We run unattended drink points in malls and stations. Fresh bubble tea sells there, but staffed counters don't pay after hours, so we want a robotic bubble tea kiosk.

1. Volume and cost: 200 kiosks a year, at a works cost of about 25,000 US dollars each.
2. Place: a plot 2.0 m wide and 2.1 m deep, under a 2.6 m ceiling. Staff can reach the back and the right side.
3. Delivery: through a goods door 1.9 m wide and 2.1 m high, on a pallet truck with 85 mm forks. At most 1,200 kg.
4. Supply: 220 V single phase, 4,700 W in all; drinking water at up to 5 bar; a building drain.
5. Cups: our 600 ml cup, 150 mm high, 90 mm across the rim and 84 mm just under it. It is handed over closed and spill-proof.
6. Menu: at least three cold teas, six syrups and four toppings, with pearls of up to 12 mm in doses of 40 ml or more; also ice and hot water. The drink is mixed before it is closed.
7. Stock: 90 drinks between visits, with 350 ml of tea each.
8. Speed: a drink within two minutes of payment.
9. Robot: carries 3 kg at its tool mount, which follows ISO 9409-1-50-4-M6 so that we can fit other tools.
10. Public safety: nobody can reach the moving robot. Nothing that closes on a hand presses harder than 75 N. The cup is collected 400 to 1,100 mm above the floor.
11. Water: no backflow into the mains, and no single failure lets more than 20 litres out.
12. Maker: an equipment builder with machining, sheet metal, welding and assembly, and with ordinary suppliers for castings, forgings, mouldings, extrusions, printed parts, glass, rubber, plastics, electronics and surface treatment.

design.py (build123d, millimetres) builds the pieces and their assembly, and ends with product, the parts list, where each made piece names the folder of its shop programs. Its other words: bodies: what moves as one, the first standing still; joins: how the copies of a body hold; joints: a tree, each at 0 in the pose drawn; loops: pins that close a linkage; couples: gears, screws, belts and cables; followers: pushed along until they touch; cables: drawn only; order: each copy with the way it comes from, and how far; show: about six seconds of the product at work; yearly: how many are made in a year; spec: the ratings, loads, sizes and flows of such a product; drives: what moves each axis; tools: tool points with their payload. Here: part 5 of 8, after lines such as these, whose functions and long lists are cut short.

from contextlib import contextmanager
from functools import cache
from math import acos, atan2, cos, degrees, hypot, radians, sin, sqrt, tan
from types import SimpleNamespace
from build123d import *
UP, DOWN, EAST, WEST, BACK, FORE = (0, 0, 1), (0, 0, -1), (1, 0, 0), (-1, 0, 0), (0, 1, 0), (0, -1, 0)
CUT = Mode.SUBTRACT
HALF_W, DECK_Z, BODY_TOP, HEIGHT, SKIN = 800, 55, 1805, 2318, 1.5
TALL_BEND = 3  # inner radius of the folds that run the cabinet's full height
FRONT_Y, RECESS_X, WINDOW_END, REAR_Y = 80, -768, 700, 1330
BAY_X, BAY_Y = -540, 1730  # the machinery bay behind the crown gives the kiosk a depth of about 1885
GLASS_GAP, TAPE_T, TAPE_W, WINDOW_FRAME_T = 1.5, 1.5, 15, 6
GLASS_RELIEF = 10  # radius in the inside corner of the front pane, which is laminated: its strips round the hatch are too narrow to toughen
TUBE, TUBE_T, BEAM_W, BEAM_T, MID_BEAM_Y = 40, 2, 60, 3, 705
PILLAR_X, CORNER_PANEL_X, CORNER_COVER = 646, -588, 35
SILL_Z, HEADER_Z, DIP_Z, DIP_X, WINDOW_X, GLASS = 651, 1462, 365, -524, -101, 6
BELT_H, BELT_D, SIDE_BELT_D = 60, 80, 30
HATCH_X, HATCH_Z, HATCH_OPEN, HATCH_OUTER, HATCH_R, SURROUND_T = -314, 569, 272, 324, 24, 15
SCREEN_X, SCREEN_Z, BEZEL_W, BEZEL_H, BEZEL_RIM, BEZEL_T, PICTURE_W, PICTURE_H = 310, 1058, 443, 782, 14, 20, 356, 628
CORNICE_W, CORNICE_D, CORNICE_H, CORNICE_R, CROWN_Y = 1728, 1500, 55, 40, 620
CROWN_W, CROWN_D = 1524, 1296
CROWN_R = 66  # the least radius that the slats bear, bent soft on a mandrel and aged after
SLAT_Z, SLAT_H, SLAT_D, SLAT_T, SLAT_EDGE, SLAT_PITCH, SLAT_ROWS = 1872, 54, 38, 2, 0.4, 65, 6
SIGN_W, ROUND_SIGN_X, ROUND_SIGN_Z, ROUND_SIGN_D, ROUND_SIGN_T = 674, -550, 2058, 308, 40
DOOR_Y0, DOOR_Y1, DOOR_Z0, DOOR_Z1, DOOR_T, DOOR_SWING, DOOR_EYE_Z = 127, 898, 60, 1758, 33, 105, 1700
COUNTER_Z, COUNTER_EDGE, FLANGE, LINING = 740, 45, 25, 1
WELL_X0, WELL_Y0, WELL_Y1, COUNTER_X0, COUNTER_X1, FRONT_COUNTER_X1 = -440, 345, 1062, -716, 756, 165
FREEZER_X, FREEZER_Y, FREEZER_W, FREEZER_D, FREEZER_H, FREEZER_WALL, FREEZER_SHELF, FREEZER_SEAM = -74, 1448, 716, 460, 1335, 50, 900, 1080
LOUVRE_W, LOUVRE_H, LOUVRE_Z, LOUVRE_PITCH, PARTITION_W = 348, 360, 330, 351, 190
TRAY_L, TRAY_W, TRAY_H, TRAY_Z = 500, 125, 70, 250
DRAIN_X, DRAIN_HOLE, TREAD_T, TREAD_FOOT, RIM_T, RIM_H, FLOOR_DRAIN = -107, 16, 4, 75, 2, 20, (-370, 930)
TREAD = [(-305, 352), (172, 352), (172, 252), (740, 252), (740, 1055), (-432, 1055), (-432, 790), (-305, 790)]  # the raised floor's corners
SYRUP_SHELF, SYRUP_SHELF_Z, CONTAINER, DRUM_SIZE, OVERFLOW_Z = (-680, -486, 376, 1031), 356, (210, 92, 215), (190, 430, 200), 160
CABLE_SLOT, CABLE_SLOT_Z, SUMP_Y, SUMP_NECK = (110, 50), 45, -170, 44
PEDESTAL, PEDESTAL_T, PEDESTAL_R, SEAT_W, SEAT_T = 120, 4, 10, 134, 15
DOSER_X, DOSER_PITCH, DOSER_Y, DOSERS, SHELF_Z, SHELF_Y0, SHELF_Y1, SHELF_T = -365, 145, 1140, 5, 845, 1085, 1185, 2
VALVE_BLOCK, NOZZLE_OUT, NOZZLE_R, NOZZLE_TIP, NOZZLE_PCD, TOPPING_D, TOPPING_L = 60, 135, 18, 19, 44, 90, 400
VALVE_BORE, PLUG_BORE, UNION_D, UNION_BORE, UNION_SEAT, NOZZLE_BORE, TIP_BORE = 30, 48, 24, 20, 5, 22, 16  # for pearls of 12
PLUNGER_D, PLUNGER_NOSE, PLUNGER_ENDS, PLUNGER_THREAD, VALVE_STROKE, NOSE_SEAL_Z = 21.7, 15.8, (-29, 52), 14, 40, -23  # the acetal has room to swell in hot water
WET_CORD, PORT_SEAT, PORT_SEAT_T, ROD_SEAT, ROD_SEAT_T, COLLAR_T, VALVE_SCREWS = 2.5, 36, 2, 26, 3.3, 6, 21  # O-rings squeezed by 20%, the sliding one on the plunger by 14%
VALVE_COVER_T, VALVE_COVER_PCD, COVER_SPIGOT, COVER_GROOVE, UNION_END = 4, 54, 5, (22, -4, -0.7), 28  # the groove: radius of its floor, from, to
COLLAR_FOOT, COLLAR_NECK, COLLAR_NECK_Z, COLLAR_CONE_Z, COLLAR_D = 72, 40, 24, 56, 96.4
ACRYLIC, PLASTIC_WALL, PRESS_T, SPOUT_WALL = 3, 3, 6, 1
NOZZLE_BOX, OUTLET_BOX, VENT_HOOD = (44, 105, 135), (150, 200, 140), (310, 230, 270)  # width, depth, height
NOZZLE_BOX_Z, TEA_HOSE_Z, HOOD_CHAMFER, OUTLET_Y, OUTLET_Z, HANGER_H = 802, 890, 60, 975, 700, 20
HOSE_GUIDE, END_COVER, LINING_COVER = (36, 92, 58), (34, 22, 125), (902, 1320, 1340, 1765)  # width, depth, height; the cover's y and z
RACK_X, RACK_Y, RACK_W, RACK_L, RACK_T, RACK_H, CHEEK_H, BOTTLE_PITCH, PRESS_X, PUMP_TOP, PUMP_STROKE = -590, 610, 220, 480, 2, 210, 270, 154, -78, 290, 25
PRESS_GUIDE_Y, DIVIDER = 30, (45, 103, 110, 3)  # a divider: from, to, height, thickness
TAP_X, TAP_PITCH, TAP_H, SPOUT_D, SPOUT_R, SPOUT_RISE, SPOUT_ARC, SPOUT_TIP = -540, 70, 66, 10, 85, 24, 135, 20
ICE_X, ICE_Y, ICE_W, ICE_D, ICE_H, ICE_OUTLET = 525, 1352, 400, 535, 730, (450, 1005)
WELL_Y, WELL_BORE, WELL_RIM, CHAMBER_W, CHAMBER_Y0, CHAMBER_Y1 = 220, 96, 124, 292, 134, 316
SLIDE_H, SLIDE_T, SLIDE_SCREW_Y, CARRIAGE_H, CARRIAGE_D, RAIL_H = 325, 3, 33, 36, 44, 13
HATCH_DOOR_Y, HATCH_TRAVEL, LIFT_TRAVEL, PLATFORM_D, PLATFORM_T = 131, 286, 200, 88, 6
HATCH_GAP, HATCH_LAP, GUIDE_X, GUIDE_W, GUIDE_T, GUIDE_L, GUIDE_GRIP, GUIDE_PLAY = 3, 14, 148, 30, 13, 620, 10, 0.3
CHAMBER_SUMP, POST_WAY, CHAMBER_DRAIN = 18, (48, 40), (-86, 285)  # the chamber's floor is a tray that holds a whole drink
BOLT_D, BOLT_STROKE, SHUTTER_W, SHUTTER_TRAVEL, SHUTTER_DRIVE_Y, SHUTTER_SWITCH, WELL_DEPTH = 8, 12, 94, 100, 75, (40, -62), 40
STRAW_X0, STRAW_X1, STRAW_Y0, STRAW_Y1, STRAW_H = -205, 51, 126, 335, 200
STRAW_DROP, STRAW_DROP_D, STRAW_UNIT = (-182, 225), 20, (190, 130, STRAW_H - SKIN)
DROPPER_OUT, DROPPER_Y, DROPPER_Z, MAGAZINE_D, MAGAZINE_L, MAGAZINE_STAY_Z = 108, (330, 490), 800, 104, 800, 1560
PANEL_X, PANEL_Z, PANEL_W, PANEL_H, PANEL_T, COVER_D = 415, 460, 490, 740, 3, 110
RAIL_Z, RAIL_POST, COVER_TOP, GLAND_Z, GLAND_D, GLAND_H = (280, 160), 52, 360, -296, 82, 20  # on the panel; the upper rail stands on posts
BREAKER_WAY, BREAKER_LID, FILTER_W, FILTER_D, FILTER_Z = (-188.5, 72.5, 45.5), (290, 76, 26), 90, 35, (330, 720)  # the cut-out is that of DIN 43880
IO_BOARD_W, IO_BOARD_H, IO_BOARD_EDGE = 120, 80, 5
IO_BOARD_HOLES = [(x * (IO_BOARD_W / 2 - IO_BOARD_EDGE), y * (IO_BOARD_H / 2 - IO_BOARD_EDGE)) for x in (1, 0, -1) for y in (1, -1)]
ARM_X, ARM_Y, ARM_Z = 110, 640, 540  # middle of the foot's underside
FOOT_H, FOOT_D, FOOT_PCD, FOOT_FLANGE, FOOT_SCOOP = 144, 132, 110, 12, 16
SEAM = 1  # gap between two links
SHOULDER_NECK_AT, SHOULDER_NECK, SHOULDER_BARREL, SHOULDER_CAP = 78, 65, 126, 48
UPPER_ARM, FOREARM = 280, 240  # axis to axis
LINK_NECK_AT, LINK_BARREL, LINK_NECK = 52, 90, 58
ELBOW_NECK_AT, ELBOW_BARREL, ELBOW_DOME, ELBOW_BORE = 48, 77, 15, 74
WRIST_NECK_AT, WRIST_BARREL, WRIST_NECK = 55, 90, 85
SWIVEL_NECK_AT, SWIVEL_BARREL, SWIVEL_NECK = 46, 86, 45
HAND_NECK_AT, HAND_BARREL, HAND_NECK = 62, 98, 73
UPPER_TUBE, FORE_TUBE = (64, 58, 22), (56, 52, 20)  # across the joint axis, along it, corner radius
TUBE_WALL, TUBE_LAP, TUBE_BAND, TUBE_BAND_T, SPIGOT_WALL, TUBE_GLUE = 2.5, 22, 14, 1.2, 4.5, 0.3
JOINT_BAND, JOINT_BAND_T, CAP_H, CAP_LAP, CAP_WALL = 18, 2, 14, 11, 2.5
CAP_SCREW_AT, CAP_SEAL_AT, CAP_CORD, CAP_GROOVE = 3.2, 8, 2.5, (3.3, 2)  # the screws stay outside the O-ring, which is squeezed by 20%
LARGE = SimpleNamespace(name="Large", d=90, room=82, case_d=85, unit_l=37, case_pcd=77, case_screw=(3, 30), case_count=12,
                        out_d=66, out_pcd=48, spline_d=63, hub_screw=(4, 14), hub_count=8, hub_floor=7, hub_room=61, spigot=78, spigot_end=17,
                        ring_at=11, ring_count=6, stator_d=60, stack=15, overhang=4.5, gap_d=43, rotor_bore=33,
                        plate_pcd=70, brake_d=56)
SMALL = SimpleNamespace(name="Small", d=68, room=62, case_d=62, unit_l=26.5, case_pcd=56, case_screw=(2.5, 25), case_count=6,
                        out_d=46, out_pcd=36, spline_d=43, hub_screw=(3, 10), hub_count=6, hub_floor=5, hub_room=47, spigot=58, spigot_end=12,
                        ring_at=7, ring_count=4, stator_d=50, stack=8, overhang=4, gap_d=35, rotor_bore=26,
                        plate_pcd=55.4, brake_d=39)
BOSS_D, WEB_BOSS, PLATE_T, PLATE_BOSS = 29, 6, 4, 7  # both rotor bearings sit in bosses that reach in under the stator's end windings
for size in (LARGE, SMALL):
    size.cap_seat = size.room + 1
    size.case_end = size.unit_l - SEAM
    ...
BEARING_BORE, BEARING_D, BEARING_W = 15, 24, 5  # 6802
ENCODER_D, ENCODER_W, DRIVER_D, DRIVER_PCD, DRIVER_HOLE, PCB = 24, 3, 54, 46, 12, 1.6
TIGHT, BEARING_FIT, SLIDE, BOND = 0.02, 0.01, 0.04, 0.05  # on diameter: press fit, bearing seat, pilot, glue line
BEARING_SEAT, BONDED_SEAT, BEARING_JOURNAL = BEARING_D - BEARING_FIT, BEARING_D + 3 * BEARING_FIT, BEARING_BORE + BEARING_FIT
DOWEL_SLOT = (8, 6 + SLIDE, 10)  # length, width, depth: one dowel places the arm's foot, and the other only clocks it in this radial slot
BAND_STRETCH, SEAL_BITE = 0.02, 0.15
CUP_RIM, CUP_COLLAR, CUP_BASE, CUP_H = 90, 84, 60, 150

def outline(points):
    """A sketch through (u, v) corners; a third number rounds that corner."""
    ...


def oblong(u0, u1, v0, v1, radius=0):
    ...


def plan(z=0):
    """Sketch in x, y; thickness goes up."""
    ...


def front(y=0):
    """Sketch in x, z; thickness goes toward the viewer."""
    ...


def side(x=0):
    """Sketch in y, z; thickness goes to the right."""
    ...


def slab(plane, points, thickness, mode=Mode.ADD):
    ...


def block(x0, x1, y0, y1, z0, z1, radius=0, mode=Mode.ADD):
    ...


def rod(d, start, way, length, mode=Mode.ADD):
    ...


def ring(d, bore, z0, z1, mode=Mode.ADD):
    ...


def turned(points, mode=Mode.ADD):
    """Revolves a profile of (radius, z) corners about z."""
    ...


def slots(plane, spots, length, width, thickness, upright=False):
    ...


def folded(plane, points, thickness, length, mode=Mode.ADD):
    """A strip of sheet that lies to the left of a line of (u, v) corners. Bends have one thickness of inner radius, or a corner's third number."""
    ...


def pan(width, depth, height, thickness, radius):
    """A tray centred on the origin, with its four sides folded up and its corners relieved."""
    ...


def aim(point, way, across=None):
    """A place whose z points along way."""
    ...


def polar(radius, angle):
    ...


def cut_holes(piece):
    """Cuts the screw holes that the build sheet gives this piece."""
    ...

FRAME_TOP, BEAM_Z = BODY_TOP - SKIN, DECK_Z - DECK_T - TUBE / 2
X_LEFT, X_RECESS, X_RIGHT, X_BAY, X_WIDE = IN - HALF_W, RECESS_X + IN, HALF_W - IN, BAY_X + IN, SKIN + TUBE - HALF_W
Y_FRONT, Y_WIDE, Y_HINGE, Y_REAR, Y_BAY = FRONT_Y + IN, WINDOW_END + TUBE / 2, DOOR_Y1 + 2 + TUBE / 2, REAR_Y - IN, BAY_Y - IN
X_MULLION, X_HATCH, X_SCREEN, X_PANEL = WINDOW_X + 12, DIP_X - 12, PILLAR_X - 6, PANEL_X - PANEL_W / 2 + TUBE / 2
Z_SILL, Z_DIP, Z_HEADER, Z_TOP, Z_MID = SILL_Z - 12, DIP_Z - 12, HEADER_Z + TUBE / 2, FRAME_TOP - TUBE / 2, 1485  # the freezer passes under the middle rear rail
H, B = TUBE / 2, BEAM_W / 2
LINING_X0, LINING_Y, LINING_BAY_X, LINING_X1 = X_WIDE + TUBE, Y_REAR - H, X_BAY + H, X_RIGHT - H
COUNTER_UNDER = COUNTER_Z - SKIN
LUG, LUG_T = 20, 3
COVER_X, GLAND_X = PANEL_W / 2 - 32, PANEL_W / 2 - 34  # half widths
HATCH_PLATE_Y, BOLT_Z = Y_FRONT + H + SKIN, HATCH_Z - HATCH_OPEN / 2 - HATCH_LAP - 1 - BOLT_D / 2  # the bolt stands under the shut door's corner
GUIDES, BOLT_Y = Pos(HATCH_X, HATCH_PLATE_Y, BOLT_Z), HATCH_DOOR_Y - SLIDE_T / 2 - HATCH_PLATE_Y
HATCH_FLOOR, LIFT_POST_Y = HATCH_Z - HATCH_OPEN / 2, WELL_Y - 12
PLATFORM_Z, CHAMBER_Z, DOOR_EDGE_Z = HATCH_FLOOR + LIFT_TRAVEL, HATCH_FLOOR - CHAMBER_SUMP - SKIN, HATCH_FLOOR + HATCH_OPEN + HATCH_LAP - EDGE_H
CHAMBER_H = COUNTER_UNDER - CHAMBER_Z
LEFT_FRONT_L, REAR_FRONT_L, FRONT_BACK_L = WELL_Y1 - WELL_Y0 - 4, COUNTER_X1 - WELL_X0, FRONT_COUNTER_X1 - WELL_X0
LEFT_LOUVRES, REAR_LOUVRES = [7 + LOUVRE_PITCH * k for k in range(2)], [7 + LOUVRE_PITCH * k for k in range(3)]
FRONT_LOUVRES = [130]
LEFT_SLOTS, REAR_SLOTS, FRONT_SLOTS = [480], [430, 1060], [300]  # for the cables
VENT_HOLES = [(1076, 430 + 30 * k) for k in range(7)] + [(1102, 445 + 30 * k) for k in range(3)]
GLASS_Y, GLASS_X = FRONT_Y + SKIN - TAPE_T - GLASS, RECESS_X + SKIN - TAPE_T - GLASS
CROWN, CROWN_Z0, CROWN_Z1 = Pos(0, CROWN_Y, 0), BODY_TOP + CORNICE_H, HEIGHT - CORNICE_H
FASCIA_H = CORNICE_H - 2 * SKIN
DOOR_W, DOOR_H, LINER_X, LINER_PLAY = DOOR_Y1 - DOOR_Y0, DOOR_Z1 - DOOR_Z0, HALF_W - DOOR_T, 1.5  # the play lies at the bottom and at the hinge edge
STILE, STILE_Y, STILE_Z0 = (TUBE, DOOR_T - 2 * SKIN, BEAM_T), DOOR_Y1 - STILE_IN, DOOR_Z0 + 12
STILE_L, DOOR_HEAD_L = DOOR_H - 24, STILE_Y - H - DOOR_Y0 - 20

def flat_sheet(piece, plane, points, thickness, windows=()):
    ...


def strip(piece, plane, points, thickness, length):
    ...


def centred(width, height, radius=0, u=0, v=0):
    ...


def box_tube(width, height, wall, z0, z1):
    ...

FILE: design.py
SIDE_BELT_L = WINDOW_END - SKIN - FRONT_Y - 1.5


def make_side_belt():
    with BuildPart() as tube:
        box_tube(SIDE_BELT_D, BELT_H, TUBE_T, 0, SIDE_BELT_L)
        cut_holes("Side belt")
    return tube.part


def make_screen_bezel():
    return flat_sheet("", plan(), centred(BEZEL_W, BEZEL_H, 45), BEZEL_T, [centred(BEZEL_W - 2 * BEZEL_RIM, BEZEL_H - 2 * BEZEL_RIM, 45 - BEZEL_RIM)])


PANE_X0, PANE_Y0, PANE_Y1 = RECESS_X + CORNER_COVER, FRONT_Y + CORNER_COVER, WINDOW_END - SKIN


def front_pane(inset):
    """The front window's outline, so far inside the trim."""
    left, drop, right, low, sill, top = PANE_X0 + inset, DIP_X + inset, WINDOW_X - inset, DIP_Z + inset, SILL_Z + inset, HEADER_Z - inset
    return [(left, sill), (drop, sill), (drop, low), (right, low), (right, top), (left, top)]


def left_pane(inset):
    return oblong(PANE_Y0 + inset, PANE_Y1 - inset, SILL_Z + inset, HEADER_Z - inset)


def make_front_glass():
    corner = front_pane(GLASS_GAP - GLASS_RELIEF / 2)[1]
    with BuildPart() as pane:
        slab(front(GLASS_Y + GLASS), front_pane(GLASS_GAP), GLASS)
        slab(front(GLASS_Y + GLASS), hatch_square(4), GLASS, CUT)
        rod(2 * GLASS_RELIEF, (corner[0], GLASS_Y, corner[1]), BACK, GLASS, CUT)
    return pane.part


def make_front_glazing_tape():
    return flat_sheet("", front(FRONT_Y + SKIN), front_pane(GLASS_GAP), TAPE_T, [front_pane(GLASS_GAP + TAPE_W)])


def make_left_glazing_tape():
    return flat_sheet("", side(GLASS_X + GLASS), left_pane(GLASS_GAP), TAPE_T, [left_pane(GLASS_GAP + TAPE_W)])


def make_front_window_frame():
    left, drop, right, low, sill = X_RECESS + H, X_HATCH + H, X_MULLION - H, Z_DIP + H, Z_SILL + H  # it fills the opening between the tubes
    return flat_sheet("", front(FRONT_Y + SKIN + WINDOW_FRAME_T), [(left, sill), (drop, sill), (drop, low), (right, low), (right, HEADER_Z), (left, HEADER_Z)],
                      WINDOW_FRAME_T, [front_pane(GLASS_GAP + TAPE_W + 2)])


def make_left_window_frame():
    return flat_sheet("", side(RECESS_X + SKIN), oblong(Y_FRONT + H, WINDOW_END, Z_SILL + H, HEADER_Z), WINDOW_FRAME_T, [left_pane(GLASS_GAP + TAPE_W + 2)])


def make_setting_block():
    return solid_box("", 80, 10, GLASS_GAP)


def hatch_square(grow, u=HATCH_X, v=HATCH_Z):
    return centred(HATCH_OPEN + 2 * grow, HATCH_OPEN + 2 * grow, HATCH_R + grow, u, v)


def make_left_glass():
    return flat_sheet("", side(GLASS_X), left_pane(GLASS_GAP), GLASS)


def make_notice_plate():
    left, top = PANE_X0 + GLASS_GAP, HEADER_Z - GLASS_GAP
    return flat_sheet("", front(), [(left, 1340), (-165, 1340, 12), (-165, 1430, 12), (-566, 1430, 12), (-566, top, 12), (left, top)], ACRYLIC)


def make_hatch_surround():
    return flat_sheet("", plan(), hatch_square((HATCH_OUTER - HATCH_OPEN) / 2, 0, 0), SURROUND_T, [hatch_square(LINING + 0.1, 0, 0)])


def make_hatch_sleeve():
    a = HATCH_OPEN / 2 + LINING
    return strip("", plan(GLASS_Y - HATCH_DOOR_Y + SLIDE_T + HATCH_GAP), [(0.1, -a), (a, -a, HATCH_R), (a, a, HATCH_R), (-a, a, HATCH_R), (-a, -a, HATCH_R), (-0.1, -a)], LINING, 64)


def make_hatch_plate():
    left, right, low = X_HATCH - H, X_MULLION + H, BOLT_Z - GUIDE_L / 2
    return flat_sheet("Hatch plate", front(HATCH_PLATE_Y), [(left, low), (right, low), (right, COUNTER_Z), (COUNTER_X0, COUNTER_Z), (COUNTER_X0, Z_SILL), (left, Z_SILL)], SKIN, [hatch_square(2)])


def guide_section():
    near, far, floor = BOLT_Y - SLIDE_T / 2 - GUIDE_PLAY, BOLT_Y + SLIDE_T / 2 + GUIDE_PLAY, GUIDE_X + GUIDE_GRIP + 0.5
    return [(GUIDE_X, 0), (GUIDE_X + GUIDE_W, 0), (GUIDE_X + GUIDE_W, GUIDE_T), (GUIDE_X, GUIDE_T), (GUIDE_X, far), (floor, far), (floor, near), (GUIDE_X, near)]


def make_hatch_guide():
    return flat_sheet("Hatch guide", plan(-GUIDE_L / 2), guide_section(), GUIDE_L)


def make_well_shutter():
    a = SHUTTER_W / 2  # shut, it lies under the well's rim, which takes a push from below
    return flat_sheet("Well shutter", plan(), [(-a, -52, 5), (20 - a, SHUTTER_SWITCH[1] - 7, 5), (a, SHUTTER_SWITCH[1] - 7, 5), (a, SHUTTER_DRIVE_Y + 15, 5), (-a, SHUTTER_DRIVE_Y + 15, 5)], SLIDE_T)


def make_left_lining():
    return strip("Left lining", plan(COUNTER_Z + 2), [(LINING_BAY_X, Y_BAY - H - 2), (LINING_BAY_X, LINING_Y), (LINING_X0, LINING_Y), (LINING_X0, WINDOW_END)], LINING, Z_TOP + H - COUNTER_Z - 4)


def make_right_lining():
    y0, y1, z0, z1 = LINING_COVER
    return flat_sheet("Right lining", side(LINING_X1 - LINING), oblong(Y_HINGE - H, Y_BAY - H - 2, 320, FRAME_TOP - 2), LINING, [oblong(y0 + TUBE, y1 - 30, z0 + 30, z1 - 30, 6)])


def make_lining_cover():
    return flat_sheet("Lining cover", side(LINING_X1 - 2 * LINING), oblong(*LINING_COVER, 6), LINING)


def make_rear_lining():
    return flat_sheet("Rear lining", front(Y_BAY - H), oblong(LINING_BAY_X + 2, LINING_X1 - 2, Z_MID - H, FRAME_TOP - 2), LINING)


def make_ceiling():
    return flat_sheet("Ceiling", plan(), oblong(SKIN - HALF_W, HALF_W - SKIN, FRONT_Y + SKIN, REAR_Y - SKIN, 3), SKIN)


def make_bay_roof():
    return flat_sheet("Bay roof", plan(), oblong(BAY_X + SKIN, HALF_W - SKIN, REAR_Y - SKIN, BAY_Y - SKIN), SKIN)


def make_door_skin():
    with BuildPart() as skin:
        pan(DOOR_W, DOOR_H, DOOR_T, SKIN, TALL_BEND)
        cut_holes("Door skin")
    return skin.part


def make_door_liner():
    with BuildPart() as liner:
        pan(DOOR_W - 2 * SKIN - LINER_PLAY, DOOR_H - 2 * SKIN - LINER_PLAY, DOOR_T - 6, SKIN, TALL_BEND)
        cut_holes("Door liner")
    return liner.part


def door_tube(piece, length):
    with BuildPart() as tube:
        box_tube(*STILE, 0, length)
        cut_holes(piece)
    return tube.part


def make_door_stile():
    return door_tube("Door stile", STILE_L)


def make_door_head():
    return door_tube("Door head", DOOR_HEAD_L)


def cornice_sheet(piece, margin=None):
    return flat_sheet(piece, plan(), centred(CORNICE_W, CORNICE_D, CORNICE_R + SKIN), SKIN, [centred(CORNICE_W - 2 * margin, CORNICE_D - 2 * margin, 40)] if margin else [])


def make_cornice_soffit():
    return cornice_sheet("Cornice soffit", 250)


def make_cornice_plate():
    return cornice_sheet("Cornice plate", 125)


def make_roof():
    return cornice_sheet("Roof")


def make_cornice_fascia():
    return strip("", plan(-FASCIA_H / 2), [(CORNICE_W / 2, 0), (CORNICE_W / 2, CORNICE_D / 2, CORNICE_R), (0, CORNICE_D / 2)], SKIN, FASCIA_H)


def crown_half(piece):
    x, y = CROWN_W / 2, CROWN_D / 2
    return strip(piece, plan(), [(-x, 0), (-x, -y, CROWN_R), (x, -y, CROWN_R), (x, 0)], SKIN, CROWN_Z1 - CROWN_Z0)


def make_crown_front():
    return crown_half("Crown front")


def make_crown_back():
    return crown_half("Crown back")


def slat_line(inset):
    x, y, r = CROWN_W / 2 + SLAT_D - inset, CROWN_D / 2 + SLAT_D - inset, CROWN_R + inset
    return [(-0.5, y), (-x, y, r), (-x, -y, r), (-SIGN_W / 2 - 0.5, -y)]


def make_slat():
    with BuildPart() as slat:
        folded(plan(-SLAT_H / 2), slat_line(0), SLAT_D, SLAT_H)
        folded(plan(SLAT_T - SLAT_H / 2), slat_line(SLAT_T), SLAT_D - 2 * SLAT_T, SLAT_H - 2 * SLAT_T, CUT)
        cut_holes("Slat")
    return slat.part


def make_centre_sign():
    x, face, wall = SIGN_W / 2, -CORNICE_D / 2 - SKIN, -CROWN_D / 2
    with BuildPart() as sign:
        folded(plan(), [(-x, wall), (-x, face), (x, face), (x, wall)], SKIN, CROWN_Z1 - CROWN_Z0)
        slab(front(face + SKIN), oblong(2 * SKIN - x, x - 2 * SKIN, 0, HEIGHT - CROWN_Z0), SKIN)
    return sign.part


def disc(piece, d, thickness):
    with BuildPart() as part:
        ring(d, 0, 0, thickness)
        cut_holes(piece)
    return part.part


def make_round_sign_back():
    return disc("Round sign back", ROUND_SIGN_D - 2 * SKIN - 0.2, SKIN)


def make_round_sign_rim():
    with BuildPart() as rim:
        ring(ROUND_SIGN_D, ROUND_SIGN_D - 2 * SKIN, 0, ROUND_SIGN_T)
    return rim.part


def make_round_sign_face():
    return disc("", ROUND_SIGN_D - 2 * SKIN - 0.2, ACRYLIC)


# ======================================================================== Pieces of the cell

def cabinet_wall(piece, x0, x1, louvres=(), cable_ways=(), vents=()):
    """Its top flange carries the counter."""
    height, relief = COUNTER_UNDER - DECK_Z, 2 * SKIN
    with BuildPart() as wall:
        folded(side(x0 + relief), [(FLANGE, height), (0, height), (0, 0), (FLANGE, 0)], SKIN, x1 - x0 - 2 * relief)
        folded(plan(relief), [(x0, FLANGE), (x0, 0), (x1, 0), (x1, FLANGE)], SKIN, height - 2 * relief)
        for x in louvres:
            slab(front(SKIN), oblong(x + 26, x + LOUVRE_W - 26, LOUVRE_Z - DECK_Z + 22, LOUVRE_Z - DECK_Z + LOUVRE_H - 12, 8), SKIN, CUT)
        for x in cable_ways:
            slots(front(SKIN), [(x, CABLE_SLOT_Z)], *CABLE_SLOT, SKIN)
        for x, z in vents:
            rod(16, (x, 0, z), BACK, SKIN, CUT)
        cut_holes(piece)
    return wall.part


def make_left_cabinet_front():
    return cabinet_wall("Left cabinet front", 0, LEFT_FRONT_L, LEFT_LOUVRES, LEFT_SLOTS)


def make_rear_cabinet_front():
    return cabinet_wall("Rear cabinet front", 0, REAR_FRONT_L, REAR_LOUVRES, REAR_SLOTS, VENT_HOLES)


def make_front_cabinet_back():
    return cabinet_wall("Front cabinet back", 0, FRONT_BACK_L, FRONT_LOUVRES, FRONT_SLOTS)

def make_partition():
    return cabinet_wall("Partition", -PARTITION_W / 2, PARTITION_W / 2)


def make_louvred_panel():
    with BuildPart() as panel:
        slab(plan(), oblong(-LOUVRE_W / 2, LOUVRE_W / 2, 0, LOUVRE_H, 3), SKIN)
        slots(plan(), [(60 * i, 85 + 13 * k) for i in range(-2, 3) for k in range(11)], 38, 4.5, SKIN)
        cut_holes("Louvred panel")
    return panel.part


def make_drip_tray():
    y = TRAY_W / 2
    return strip("Drip tray", side(SKIN - TRAY_L / 2), [(-y, TRAY_H), (-y, 0), (y, 0), (y, TRAY_H)], SKIN, TRAY_L - 2 * SKIN)


def make_drip_tray_side():
    y = TRAY_W / 2
    return flat_sheet("", side(), [(-y, TRAY_H), (-y, 0, 2 * SKIN), (y, 0, 2 * SKIN), (y, TRAY_H)], SKIN)


def make_drip_grid():
    y, high = TRAY_W / 2 - 10, 35
    with BuildPart() as grid:
        folded(side(5 - TRAY_L / 2), [(y, 0), (y, high), (-y, high), (-y, 0)], SKIN, TRAY_L - 10)
        for row in (-1, 0, 1):
            shift = 45 * (row == 0)
            slots(plan(high - SKIN), [(90 * k - 200 + shift, 30 * row) for k in range(5)], 50, 11, SKIN)
            with Locations(*[(90 * k - 155 - shift, 30 * row, high) for k in range(5)]):
                Hole(6)
    return grid.part


def make_left_counter():
    edge, low, y0, y1 = WELL_X0 + 2 * SKIN + 1, COUNTER_Z - COUNTER_EDGE, WELL_Y0 + 5, WELL_Y1 - 5
    with BuildPart() as counter:
        folded(front(LINING_Y - 3), [(edge - 2 * SKIN, COUNTER_Z), (COUNTER_X0, COUNTER_Z), (COUNTER_X0, Z_SILL)], SKIN, LINING_Y - 3 - y0)
        folded(front(y1), [(edge, low), (edge, COUNTER_Z), (edge - 40, COUNTER_Z)], SKIN, y1 - y0)
        cut_holes("Left counter")
    return counter.part


def make_rear_counter():
    edge, x0, x1 = WELL_Y1 - SKIN, WELL_X0 + 5, ICE_X - ICE_W / 2 - LUG - 5
    with BuildPart() as counter:
        folded(side(x0), [(FREEZER_Y - FREEZER_D / 2 - 3, COUNTER_Z), (edge, COUNTER_Z), (edge, COUNTER_Z - COUNTER_EDGE)], SKIN, COUNTER_X1 - x0)
        block(x1, COUNTER_X1, WELL_Y1 + 20, ICE_Y + ICE_D / 2 + 10, COUNTER_UNDER, COUNTER_Z)
        slots(plan(COUNTER_UNDER), [(DOSER_X + (k + 0.5) * DOSER_PITCH, DOSER_Y) for k in range(DOSERS - 1)], 60, 30, SKIN, True)  # for tea and air lines
        cut_holes("Rear counter")
    return counter.part


def make_front_counter():
    edge, y0 = WELL_Y0 + 2 * SKIN + 1, Y_FRONT + H + SKIN
    with BuildPart() as counter:
        block(COUNTER_X0, FRONT_COUNTER_X1 + 3, y0, edge - 2 * SKIN, COUNTER_UNDER, COUNTER_Z)
        folded(side(WELL_X0 + 6), [(edge, COUNTER_Z - COUNTER_EDGE), (edge, COUNTER_Z), (edge - 40, COUNTER_Z)], SKIN, FRONT_COUNTER_X1 - WELL_X0 - 3)
        rod(WELL_BORE + 6.3, (HATCH_X, WELL_Y, COUNTER_Z), DOWN, SKIN, CUT)
        rod(STRAW_DROP_D, (*STRAW_DROP, COUNTER_Z), DOWN, SKIN, CUT)  # straws fall into the hatch
        cut_holes("Front counter")
    return counter.part


def make_cup_well():
    r = WELL_BORE / 2
    with BuildPart() as well:
        turned([(r, -WELL_DEPTH), (r + 3, -WELL_DEPTH), (r + 3, 0), (WELL_RIM / 2, 0), (WELL_RIM / 2, 2), (WELL_RIM / 2 - 1, 3), (r + 2, 3), (r, 1)])
    return well.part


def make_hatch_chamber():
    with BuildPart() as chamber:
        folded(side(SKIN - CHAMBER_W / 2), [(CHAMBER_Y0, CHAMBER_SUMP + SKIN), (CHAMBER_Y0, 0), (CHAMBER_Y1, 0), (CHAMBER_Y1, CHAMBER_H - 8)], SKIN, CHAMBER_W - 2 * SKIN)
        slab(plan(), centred(*POST_WAY, SKIN, 0, WELL_Y), SKIN, CUT)
        cut_holes("Hatch chamber")
    return chamber.part


def collar_half(width, depth, thickness, height):
    """Two of them are welded round an opening."""
    x, y = width / 2 + thickness, depth / 2 + thickness
    return strip("", plan(), [(x, 0), (x, y), (-x, y), (-x, 0)], thickness, height)


def make_chamber_collar():
    return collar_half(*POST_WAY, SKIN, CHAMBER_SUMP - 2)  # the platform roofs it


def make_chamber_side():
    x, depth = CHAMBER_W / 2, CHAMBER_Y1 - CHAMBER_Y0
    return strip("Chamber side", front(depth / 2), [(x, 0), (x, CHAMBER_H - SKIN), (x + FLANGE, CHAMBER_H - SKIN)], SKIN, depth)


def make_slide_bracket():
    reach = -RAIL_H - CARRIAGE_D + 1
    with BuildPart() as bracket:
        folded(side(-48), [(reach, 0), (SLIDE_T, 0), (SLIDE_T, SLIDE_H + SLIDE_T), (reach, SLIDE_H + SLIDE_T)], SLIDE_T, 96)
        rod(22.5, (0, -SLIDE_SCREW_Y, SLIDE_H), UP, SLIDE_T, CUT)
        cut_holes("Slide bracket")
    return bracket.part


def make_motor_plate():
    with BuildPart() as plate:
        slab(plan(-SLIDE_T), centred(80, 44, 5), SLIDE_T)
        rod(22.3, (0, 0, 0), DOWN, SLIDE_T, CUT)
        cut_holes("Motor plate")
    return plate.part


def tread_line(first, last):
    """Along the floor's edge, from the middle of the side before one corner to the middle of that after another."""
    corner = lambda k: TREAD[k % len(TREAD)]
    middle = lambda k: tuple((a + b) / 2 for a, b in zip(corner(k), corner(k + 1)))
    return [middle(first - 1), *[(*corner(k), 2 * RIM_T) for k in range(first, last + 1)], middle(last)]


def make_tread_plate():
    return flat_sheet("Tread plate", plan(), [(*corner, 2 * RIM_T) for corner in TREAD], TREAD_T, [centred(SEAT_W + 4, SEAT_W + 4, RIM_T, ARM_X, ARM_Y)])


def make_front_floor_rim():
    return strip("", plan(), tread_line(0, 3), RIM_T, RIM_H)


def make_rear_floor_rim():
    return strip("", plan(), tread_line(4, 7), RIM_T, RIM_H)


def make_floor_collar():
    return collar_half(SEAT_W + 4, SEAT_W + 4, RIM_T, RIM_H)  # it goes down over the pedestal's seat


def make_syrup_shelf():
    (x0, x1, y0, y1), top, relief = SYRUP_SHELF, SYRUP_SHELF_Z - DECK_Z, 2 * SKIN
    with BuildPart() as shelf:
        folded(side(x0 + relief), [(y1 + 22, SKIN), (y1, SKIN), (y1, top), (y0, top), (y0, SKIN), (y0 - 22, SKIN)], SKIN, x1 - x0 - 2 * relief)
        folded(front(y1 - relief), [(x1, top - 20), (x1, top), (x0, top), (x0, top - 20)], SKIN, y1 - y0 - 2 * relief)
        cut_holes("Syrup shelf")
    return shelf.part


def make_magazine_stay():
    reach = DROPPER_OUT + MAGAZINE_D / 2 + 10
    with BuildPart() as stay:
        folded(front(65), [(0, -30), (0, 0), (-reach, 0)], SKIN, 130)
        rod(MAGAZINE_D + 1.5, (-DROPPER_OUT, 0, 0), DOWN, SKIN, CUT)
        cut_holes("Magazine stay")
    return stay.part


def make_carriage():
    with BuildPart() as carriage:
        block(-16, 16, -RAIL_H - CARRIAGE_D, -RAIL_H, -CARRIAGE_H / 2, CARRIAGE_H / 2, 2)
        rod(13, (0, -SLIDE_SCREW_Y, -CARRIAGE_H / 2), UP, CARRIAGE_H, CUT)
        cut_holes("Carriage")
    return carriage.part


def make_hatch_door():
    a, tab = GUIDE_X + GUIDE_GRIP, DECK_Z + SLIDE_H - CARRIAGE_H + 1
    low, high = HATCH_FLOOR - HATCH_LAP, DOOR_EDGE_Z
    return flat_sheet("Hatch door", front(), [(-40, tab, 5), (40, tab, 5), (60, low, 5), (a, low, 3), (a, high, 5), (-a, high, 5), (-a, low, 3), (-60, low, 5)], SLIDE_T)


def make_lift_post():
    return strip("Lift post", side(-20), [(28, PLATFORM_Z), (-SLIDE_T, PLATFORM_Z), (-SLIDE_T, DECK_Z + SLIDE_H - CARRIAGE_H + 1)], SLIDE_T, 40)


def make_lift_platform():
    r = PLATFORM_D / 2
    with BuildPart() as platform:
        turned([(0, 0), (r, 0), (r, PLATFORM_T + 4), (r - 4, PLATFORM_T + 4), (CUP_BASE / 2 + 3, PLATFORM_T), (0, PLATFORM_T)])
        cut_holes("Lift platform")
    return platform.part


def make_straw_box():
    return strip("Straw box", plan(), [(STRAW_X1, STRAW_Y0 + SKIN), (STRAW_X1, STRAW_Y1), (STRAW_X0, STRAW_Y1), (STRAW_X0, STRAW_Y0 + SKIN)], SKIN, STRAW_H)


def make_straw_box_cover():
    x0, x1, y1 = STRAW_X0 + SKIN, STRAW_X1 - SKIN, STRAW_Y1 - 2 * SKIN
    with BuildPart() as cover:
        folded(front(y1), [(x1, STRAW_H - FLANGE), (x1, STRAW_H), (x0, STRAW_H), (x0, STRAW_H - FLANGE)], SKIN, y1 - STRAW_Y0 - 2 * SKIN)
        folded(side(x0 + 2 * SKIN), [(y1, STRAW_H), (STRAW_Y0, STRAW_H), (STRAW_Y0, 0.5)], SKIN, x1 - x0 - 4 * SKIN)
        cut_holes("Straw box cover")
    return cover.part


def make_doser_shelf():
    x0, x1, z = WELL_X0 + 5, ICE_X - ICE_W / 2 - LUG - 10, COUNTER_Z + SHELF_T
    with BuildPart() as shelf:
        folded(side(x0), [(SHELF_Y1 + FLANGE, z), (SHELF_Y1, z), (SHELF_Y1, SHELF_Z), (SHELF_Y0, SHELF_Z), (SHELF_Y0, z), (WELL_Y1, z)], SHELF_T, x1 - x0)
        slots(plan(SHELF_Z - SHELF_T), [(DOSER_X + (k + 0.5) * DOSER_PITCH, DOSER_Y) for k in range(DOSERS - 1)], 60, 30, SHELF_T, True)
        for k in range(DOSERS):  # the pistons hang through these
            slab(plan(SHELF_Z - SHELF_T), centred(54, 54, 3, DOSER_X + k * DOSER_PITCH, DOSER_Y), SHELF_T, CUT)
        cut_holes("Doser shelf")
    return shelf.part


def box_section(size):
    _, depth, height = size
    return [(0, 0), (depth, 0), (depth, height), (0, height)]


def box_side(section):
    return flat_sheet("", side(), [(y, z, 2 * SKIN * bool(y)) for y, z in section], SKIN)


def make_nozzle_block():
    width, depth, height = NOZZLE_BOX
    with BuildPart() as box:
        folded(side(-width / 2), [(SKIN, -26), (SKIN, 0), *box_section(NOZZLE_BOX)[1:]], SKIN, width)
        cut_holes("Nozzle block")
    return box.part


def make_nozzle_block_side():
    return box_side(box_section(NOZZLE_BOX))


def make_hose_guide():
    width, depth, height = HOSE_GUIDE
    with BuildPart() as guide:
        folded(side(-width / 2), [(depth, 0), (0, 0), (0, -height)], SKIN, width)
        slots(front(SKIN), [(0, TEA_HOSE_Z - NOZZLE_BOX_Z - NOZZLE_BOX[2] + SKIN)], 26, 11, SKIN)
        cut_holes("Hose guide")
    return guide.part


def make_end_cover():
    width, depth, height = END_COVER
    return strip("End cover", side(), [(0, 0), (0, height), (depth, height)], SKIN, width)


def make_outlet_box():
    return strip("Outlet box", side(-OUTLET_BOX[0] / 2), [(SKIN, -26), (SKIN, 0), *box_section(OUTLET_BOX)[1:3]], SKIN, OUTLET_BOX[0])


def hanger(piece, width, reach):
    return strip(piece, side(-width / 2), [(0, HANGER_H + SKIN), (0, 0), (reach, 0)], SKIN, width)


def make_outlet_box_top():
    return hanger("Outlet box top", OUTLET_BOX[0], OUTLET_BOX[1] - SKIN)


def make_vent_hood_hanger():
    return hanger("Vent hood hanger", VENT_HOOD[0], FLANGE)


def make_outlet_box_side():
    return box_side(box_section(OUTLET_BOX))


HOOD_SECTION = [(0, 0), (VENT_HOOD[1], 0), (VENT_HOOD[1], VENT_HOOD[2] - HOOD_CHAMFER), (VENT_HOOD[1] - HOOD_CHAMFER, VENT_HOOD[2]), (0, VENT_HOOD[2])]


def make_vent_hood():
    with BuildPart() as hood:
        folded(side(-VENT_HOOD[0] / 2), [(SKIN, -26), (SKIN, 0), *HOOD_SECTION[1:4]], SKIN, VENT_HOOD[0])
        slots(plan(), [(0, 60 + 24 * k) for k in range(6)], VENT_HOOD[0] - 60, 14, SKIN)
        cut_holes("Vent hood")
    return hood.part


def make_vent_hood_side():
    return box_side(HOOD_SECTION)


def make_valve_block():
    a = VALVE_BLOCK / 2
    with BuildPart() as valve:
        block(-a, a, -a, a, -a, a)
        rod(VALVE_BORE, (0, 0, -a), UP, VALVE_BLOCK, CUT)
        rod(PLUG_BORE, (0, -a, 0), BACK, VALVE_BLOCK, CUT)
        with Locations(aim((0, -a, 0), BACK)):  # it leads the cover's O-ring in
            Cone(PLUG_BORE / 2 + 0.5, PLUG_BORE / 2, 0.5, align=(Align.CENTER, Align.CENTER, Align.MIN), mode=CUT)
        cut_holes("Valve block")
    return valve.part


def make_valve_cover(grooved=True):
    r, spigot, bore, seat = VALVE_BLOCK / 2, PLUG_BORE / 2 - 0.05, UNION_BORE / 2, UNION_END / 2 + 0.05
    with BuildPart() as cover:
        turned([(bore, -COVER_SPIGOT), (spigot - 0.3, -COVER_SPIGOT), (spigot, 0.3 - COVER_SPIGOT), (spigot, 0), (r, 0), (r, VALVE_COVER_T - 0.3), (r - 0.3, VALVE_COVER_T),
                (seat, VALVE_COVER_T), (seat, VALVE_COVER_T / 2), (bore, VALVE_COVER_T / 2)])
        if grooved:
            ring(PLUG_BORE, 2 * COVER_GROOVE[0], *COVER_GROOVE[1:], CUT)
        cut_holes("Valve cover")
    return cover.part


def make_topping_nozzle():
    r, tip, spout, flange = NOZZLE_BORE / 2, TIP_BORE / 2, NOZZLE_TIP / 2, NOZZLE_PCD / 2 + 5
    with BuildPart() as nozzle:
        turned([(tip, -80), (spout - 0.5, -80), (spout, -79.5), (spout, -56), (NOZZLE_R, -54), (NOZZLE_R, 29), (flange - 0.5, 29), (flange, 29.5), (flange, 34.5), (flange - 0.5, 35),
                (ROD_SEAT / 2 + 0.4, 35), (ROD_SEAT / 2, 34.6), (ROD_SEAT / 2, 35 - ROD_SEAT_T), (r, 35 - ROD_SEAT_T), (r, -12), (tip, -19)])  # the cone leads the nose's O-ring in
        rod(UNION_BORE, (0, NOZZLE_R, 0), FORE, NOZZLE_R - 3, CUT)
        rod(UNION_D, (0, NOZZLE_R, 0), FORE, UNION_SEAT, CUT)
        for d, depth in ((UNION_D, UNION_SEAT), (UNION_BORE, NOZZLE_R - 3)):  # the drills' points
            with Locations(aim((0, NOZZLE_R - depth, 0), FORE)):
                Cone(d / 2, 0, 0.3 * d, align=(Align.CENTER, Align.CENTER, Align.MIN), mode=CUT)
        cut_holes("Topping nozzle")
    return nozzle.part


NOSE_GROOVE = (TIP_BORE / 2 - PORT_SEAT_T, NOSE_SEAL_Z - ROD_SEAT_T / 2, NOSE_SEAL_Z + ROD_SEAT_T / 2)  # radius of its floor, from, to


def make_valve_plunger(grooved=True):
    r, nose, (low, high) = PLUNGER_D / 2, PLUNGER_NOSE / 2, PLUNGER_ENDS
    with BuildPart() as plunger:
        turned([(0, low), (nose - 1, low), (nose, low + 1), (nose, -18), (r, -11), (r, high - 0.5), (r - 0.5, high), (0, high)])
        if grooved:
            ring(PLUNGER_D, 2 * NOSE_GROOVE[0], *NOSE_GROOVE[1:], CUT)
        rod(6, (0, 0, high), DOWN, PLUNGER_THREAD, CUT)
        rod(5, (0, 0, high), DOWN, PLUNGER_THREAD + 3, CUT)
    return plunger.part


COLLAR_WAIST = [(COLLAR_NECK / 2, COLLAR_T), (COLLAR_NECK / 2, COLLAR_NECK_Z), (COLLAR_D / 2, COLLAR_CONE_Z)]


def make_topping_collar():
    bore, seat, r = VALVE_BORE / 2, PORT_SEAT / 2, TOPPING_D / 2 + 0.2
    with BuildPart() as collar:
        turned([(bore, PORT_SEAT_T), (seat, PORT_SEAT_T), (seat, 0), (COLLAR_FOOT / 2, 0), (COLLAR_FOOT / 2, COLLAR_T), *COLLAR_WAIST,
                (COLLAR_D / 2, 76), (r + 0.5, 76), (r, 75.5), (r, 62), (r - 3, 62), (bore, COLLAR_NECK_Z)])
        cut_holes("Topping collar")
    return collar.part


def round_tube(d, wall, length):
    with BuildPart() as tube:
        ring(d, d - 2 * wall, 0, length)
    return tube.part


def make_topping_cylinder():
    return round_tube(TOPPING_D, PLASTIC_WALL, TOPPING_L)


def make_topping_lid():
    r = TOPPING_D / 2
    with BuildPart() as lid:
        turned([(0, -6), (r - 4.3, -6), (r - 3.3, -5), (r - 3.3, 0), (r, 0), (r, 3), (r - 1, 4), (0, 4)])
    return lid.part


def make_cup_magazine():
    return round_tube(MAGAZINE_D, PLASTIC_WALL, MAGAZINE_L)


def make_spout():
    with BuildPart() as spout:
        with BuildLine(Plane.XZ) as path:
            rise = Line((0, 0), (0, SPOUT_RISE))
            arc = JernArc((0, SPOUT_RISE), (0, 1), SPOUT_R, -SPOUT_ARC)
            tip = (SPOUT_R + polar(SPOUT_R, 180 - SPOUT_ARC)[0], SPOUT_RISE + polar(SPOUT_R, 180 - SPOUT_ARC)[1])
            PolarLine(tip, SPOUT_TIP, 90 - SPOUT_ARC)
        with BuildSketch():
            Circle(SPOUT_D / 2)
            Circle(SPOUT_D / 2 - SPOUT_WALL, mode=CUT)
        sweep(path=path.line)
    return spout.part


def make_rack_stand():
    x, y, relief = RACK_W / 2, RACK_L / 2, 2 * RACK_T
    with BuildPart() as stand:
        folded(side(relief - x), [(y - FLANGE, 0), (y, 0), (y, RACK_H), (-y, RACK_H), (-y, 0), (FLANGE - y, 0)], RACK_T, RACK_W - 2 * relief)
        folded(front(y - relief), [(x, RACK_H - 30), (x, RACK_H), (-x, RACK_H), (-x, RACK_H - 30)], RACK_T, RACK_L - 2 * relief)
        slab(front(y), [(30 - x, 25, 8), (x - 25, 25, 8), (x - 25, RACK_H - 35, 8), (10, RACK_H - 35, 8), (30 - x, RACK_H - 85, 8)], RACK_L, CUT)
        cut_holes("Rack stand")
    return stand.part


def make_bottle_tray():
    x, y, relief = RACK_W / 2 - 3, RACK_L / 2 - 3, 2 * SKIN
    with BuildPart() as tray:
        folded(side(relief - x), [(-y, CHEEK_H), (-y, 0), (y, 0), (y, CHEEK_H)], SKIN, 2 * (x - relief))
        folded(front(y - relief), [(-x, 35), (-x, 0), (x, 0), (x, 16)], SKIN, 2 * (y - relief))
        slab(front(y), [(x, 160), (x, CHEEK_H), (x - 120, CHEEK_H)], RACK_L, CUT)
        cut_holes("Bottle tray")
    return tray.part


def make_press_plate():
    return flat_sheet("Press plate", plan(), [(-15, -42, 6), (15, -42, 20), (125, -30, 12), (125, 30, 12), (15, 42, 20), (-15, 42, 6)], PRESS_T)


def make_bottle_divider():
    x0, x1, height, thickness = DIVIDER
    return flat_sheet("", front(thickness / 2), [(x0, 0), (x1, 0), (x1, height, 5), (x0, height, 5)], thickness)


def make_electrical_panel():
    return flat_sheet("Electrical panel", plan(-PANEL_T), centred(PANEL_W, PANEL_H, 5), PANEL_T)


def make_electrical_cover():
    x, y, relief, (left, right, height) = COVER_X, COVER_TOP, 2 * SKIN, BREAKER_WAY
    with BuildPart() as cover:  # the gland plate closes it underneath
        folded(front(y - relief), [(PANEL_W / 2, SKIN), (x, SKIN), (x, COVER_D), (-x, COVER_D), (-x, SKIN), (-PANEL_W / 2, SKIN)], SKIN, y - relief - GLAND_Z + SKIN)
        folded(side(relief - x), [(y, 0.5), (y, COVER_D), (y - 40, COVER_D)], SKIN, 2 * (x - relief))
        slab(plan(COVER_D - SKIN), oblong(left, right, RAIL_Z[0] - height / 2, RAIL_Z[0] + height / 2), SKIN, CUT)
        cut_holes("Electrical cover")
    return cover.part


def make_gland_plate():
    return strip("Gland plate", side(-GLAND_X), [(GLAND_Z + GLAND_H, GLAND_D), (GLAND_Z, GLAND_D), (GLAND_Z, SKIN), (GLAND_Z - FLANGE, SKIN)], SKIN, 2 * GLAND_X)


def make_output_board():
    with BuildPart() as board:
        block(-IO_BOARD_W / 2, IO_BOARD_W / 2, -IO_BOARD_H / 2, IO_BOARD_H / 2, 0, PCB)
        with Locations(*IO_BOARD_HOLES):
            Hole(1.35)
    return board.part


# ======================================================================== Arm: castings

def tube_section(section, grow=0):
    across, along, radius = section
    return oblong(-across / 2 - grow, across / 2 + grow, -along / 2 - grow, along / 2 + grow, radius + grow)


def tube_neck(neck_at, length, root, section):
    """A neck along x that tapers from the barrel to a spigot for an arm tube."""
    at = lambda x: Plane((x, 0, neck_at), x_dir=BACK, z_dir=EAST)
    loft([at(0) * outline(tube_section(root)), at(length) * outline(tube_section(section, TUBE_BAND_T))])
    slab(at(length), tube_section(section, -TUBE_WALL - TUBE_GLUE), TUBE_LAP)


def neck_room(neck_at, length, section, mode=CUT):
    slab(Plane((0, 0, neck_at), x_dir=BACK, z_dir=EAST), tube_section(section, -TUBE_WALL - SPIGOT_WALL), length + TUBE_LAP, mode)


def about_neck(neck_at, points, mode=Mode.ADD):
    """Revolves (x, radius) corners about the neck's axis."""
    revolve(Plane.XY.offset(neck_at) * outline(points), Axis((0, 0, neck_at), EAST), mode=mode)


def blend_neck(part, radius, blend):
    """Rounds the line in which a neck meets the barrel."""
    on_barrel = lambda e: all(abs(hypot(*tuple(e @ t)[:2]) - radius) < 0.01 for t in (0, 0.3, 0.7, 1))
    fillet([e for e in part.edges() if on_barrel(e) and e.geom_type not in (GeomType.CIRCLE, GeomType.LINE)
            or on_barrel(e) and e.bounding_box().min.X > -1 and e.bounding_box().size.X < radius and e.length < radius], blend)


def joint_room(size, barrel, stock=0):
    """Seats of reducer, front bearing, stator, bearing plate and cap; stock is left on them in the casting. The room for the windings stays as cast."""
    case, stator, room, lip = size.case_d / 2 - stock, (size.stator_d + BOND) / 2 - stock, size.room / 2, BEARING_D / 2 - 1.5 - stock
    lead, seat, windings = 0 if stock else 0.5, size.cap_seat / 2, size.stator_d / 2 - 1.2
    return [(0, stock), (case + lead, stock), (case, -0.5), (case, stock - size.case_end), (lip, stock - size.case_end), (lip, -size.case_end - 1 - stock),
            (BEARING_SEAT / 2 - stock, -size.case_end - 1 - stock), (BEARING_SEAT / 2 - stock, -size.boss_end - stock), (BOSS_D / 2, -size.boss_end - stock),
            (BOSS_D / 2, -size.web_end), (windings, -size.web_end), (windings, -size.stack_at - stock), (stator, -size.stack_at - stock),
            *([(stator, -size.floor - stock)] if stock else [(stator, 0.5 - size.floor), (stator + 0.5, -size.floor), (room - 0.6, -size.floor), (room - 0.6, -size.floor - 1)]),
            (room, -size.floor - 1),
            *([(room, -barrel)] if stock else [(room, CAP_LAP + 1 - barrel), (seat, CAP_LAP + 1 - barrel), (seat, 0.8 - barrel), (seat + 0.8, -barrel)]), (0, -barrel)]


def hub_seat(size, stock=0):
    """(depth, radius) corners of the bore that takes a joint's hub."""
    r, deep = size.spigot / 2 - stock, size.spigot_end - SEAM - stock
    return [(-stock, 0), (-stock, r if stock else r + 0.5), (0.5, r), (deep, r), (deep, 0)]


def joint_housing(piece, size, barrel, neck_at, neck, section=None, root=None, stock=0, hollow=True):
    """A barrel round one joint, and a neck to an arm tube (section, root) or to the next joint's hub. With stock it is the casting."""
    r = size.d / 2
    with BuildPart() as housing:
        ring(size.d, 0, -barrel, stock)
        if section:
            tube_neck(-neck_at, neck, root, section)
        elif size is LARGE:
            about_neck(-neck_at, oblong(0, neck + stock, 0, r - JOINT_BAND_T))
        else:
            about_neck(-neck_at, [(0, 0), (neck + stock, 0), (neck + stock, r), (r + 1, r), (0, r - 4)])
        if section:
            blend_neck(housing, r, 3)
        if hollow:
            turned(joint_room(size, barrel, stock), CUT)
            reach = section[1] / 2 - TUBE_WALL - SPIGOT_WALL if section else size.spigot / 2 - 3
            with BuildPart(mode=CUT):  # the neck's hollow ends on the barrel's wall
                if section:
                    neck_room(-neck_at, neck, section, Mode.ADD)
                else:
                    about_neck(-neck_at, oblong(0, neck, 0, reach))
                ring(size.d - 1, 0, -barrel - r, r, CUT)
            if not section:
                about_neck(-neck_at, [(neck - depth, radius) for depth, radius in hub_seat(size, stock)], CUT)
            slab(side(size.room / 2 - 5), oblong(-7, 7, (0 if section else 2) - neck_at - reach, -size.brake_at, 2), 12, CUT)  # cable window
            if not section and neck_at < size.brake_at:
                slab(side(size.room / 2 - 5), oblong(-7, 7, -size.brake_at - 4, -size.floor - 2, 2), 12, CUT)
        if not stock:
            cut_holes(piece)
    return housing.part


@cache
def make_shoulder_housing(**cast):
    return joint_housing("Shoulder housing", LARGE, SHOULDER_BARREL, SHOULDER_NECK_AT, SHOULDER_NECK, **cast)


@cache
def make_upper_arm_housing(**cast):
    return joint_housing("Upper arm housing", LARGE, LINK_BARREL, LINK_NECK_AT, LINK_NECK, UPPER_TUBE, (84, 66, 26), **cast)


@cache
def make_wrist_housing(**cast):
    return joint_housing("Wrist housing", SMALL, WRIST_BARREL, WRIST_NECK_AT, WRIST_NECK, FORE_TUBE, (62, 64, 26), **cast)


@cache
def make_swivel_housing(**cast):
    return joint_housing("Swivel housing", SMALL, SWIVEL_BARREL, SWIVEL_NECK_AT, SWIVEL_NECK, **cast)


@cache
def make_hand_housing(**cast):
    return joint_housing("Hand housing", SMALL, HAND_BARREL, HAND_NECK_AT, HAND_NECK, **cast)


@cache
def make_elbow_housing(stock=0, hollow=True):
    r, seat, top = LARGE.d / 2, LARGE.d / 2 - JOINT_BAND_T, ELBOW_BARREL + ELBOW_DOME
    with BuildPart() as housing:
        turned([(0, -stock), (seat, -stock), (seat, JOINT_BAND), (r, JOINT_BAND), (r, top - 2, ELBOW_DOME - 3), (15, top, 100), (0, top)])
        tube_neck(ELBOW_NECK_AT, LINK_NECK, (82, 52, 22), FORE_TUBE)
        if hollow:
            turned([(radius, depth) for depth, radius in hub_seat(LARGE, stock)], CUT)
            turned([(0, 0), (ELBOW_BORE / 2, 0), (ELBOW_BORE / 2, top - 7, 8), (0, top - 6)], CUT)
            neck_room(ELBOW_NECK_AT, LINK_NECK, FORE_TUBE)
        if not stock:
            cut_holes("Elbow housing")
    return housing.part


def foot_scoops():
    """Floors of the four screw pockets, which are open to the outside."""
    return [plan(FOOT_FLANGE).rotated((0, 0, 45 + 90 * k)) * Pos(FOOT_PCD / 2 + FOOT_SCOOP / 2, 0) * SlotOverall(2 * FOOT_SCOOP, FOOT_SCOOP) for k in range(4)]


@cache
def make_arm_foot(stock=0, hollow=True):
    r, seat, top = LARGE.d / 2, LARGE.d / 2 - JOINT_BAND_T, FOOT_H + stock
    scoops = foot_scoops()
    with BuildPart() as foot:
        turned([(0, -stock), (FOOT_D / 2, -stock), (FOOT_D / 2, 32, 50), (r, 92, 110), (r, FOOT_H - JOINT_BAND), (seat, FOOT_H - JOINT_BAND), (seat, top), (0, top)])
        for scoop in scoops:
            extrude(scoop, FOOT_H, mode=CUT)
        if hollow:
            turned([(radius, FOOT_H - depth) for depth, radius in hub_seat(LARGE, stock)], CUT)
            turned([(0, -stock), (43, -stock), (43, 50), (ELBOW_BORE / 2, 90), (ELBOW_BORE / 2, top), (0, top)], CUT)
        if not stock:
            cut_holes("Arm foot")
            slots(plan(), [(-FOOT_PCD / 2, 0)], *DOWEL_SLOT)
    return foot.part


# ======================================================================== Arm: tubes, bands and caps

def arm_tube(piece, section, length):
    with BuildPart() as tube:
        slab(plan(), tube_section(section), length)
        slab(plan(), tube_section(section, -TUBE_WALL), length, CUT)
        cut_holes(piece)
    return tube.part


def make_upper_arm_tube():
    return arm_tube("Upper arm tube", UPPER_TUBE, UPPER_ARM - 2 * LINK_NECK)


def make_forearm_tube():
    return arm_tube("Forearm tube", FORE_TUBE, FOREARM - LINK_NECK - WRIST_NECK)

def tube_band(section):
    with BuildPart() as band:
        slab(plan(), tube_section(section, TUBE_BAND_T), TUBE_BAND)
        slab(plan(), tube_section(section, -BAND_STRETCH * section[1] / 2), TUBE_BAND, CUT)
    return band.part


def make_upper_arm_band():
    return tube_band(UPPER_TUBE)


def make_forearm_band():
    return tube_band(FORE_TUBE)


def make_joint_band():
    with BuildPart() as band:
        ring(LARGE.d, (LARGE.d - 2 * JOINT_BAND_T) * (1 - BAND_STRETCH), 0, JOINT_BAND)
        turned([(LARGE.d / 2, JOINT_BAND / 2 - 0.5), (LARGE.d / 2 - 0.4, JOINT_BAND / 2), (LARGE.d / 2, JOINT_BAND / 2 + 0.5)], CUT)  # a groove marks the band's middle
    return band.part


def cap_spigot(size):
    """From the inside of a cap round its spigot and O-ring groove to its rim."""
    r, floor, bore = size.cap_seat / 2 - 0.3, size.cap_seat / 2 - CAP_GROOVE[1], size.cap_seat / 2 - 3.3
    low, high = -CAP_SEAL_AT - CAP_GROOVE[0] / 2, CAP_GROOVE[0] / 2 - CAP_SEAL_AT
    return [(bore, 0), (bore, -CAP_LAP), (r - 0.5, -CAP_LAP), (r, 0.5 - CAP_LAP), (r, low), (floor, low), (floor, high), (r, high), (r, 0), (size.d / 2, 0)]


def cap_bosses(size):
    """They keep the screws' holes blind."""
    for angle in (60, 180, 300):
        slab(plan(-2 * CAP_SCREW_AT).rotated((0, 0, angle)), oblong(size.d / 2 - 12.7, size.cap_seat / 2 - 2.5, -3, 3, 1), 2 * CAP_SCREW_AT)
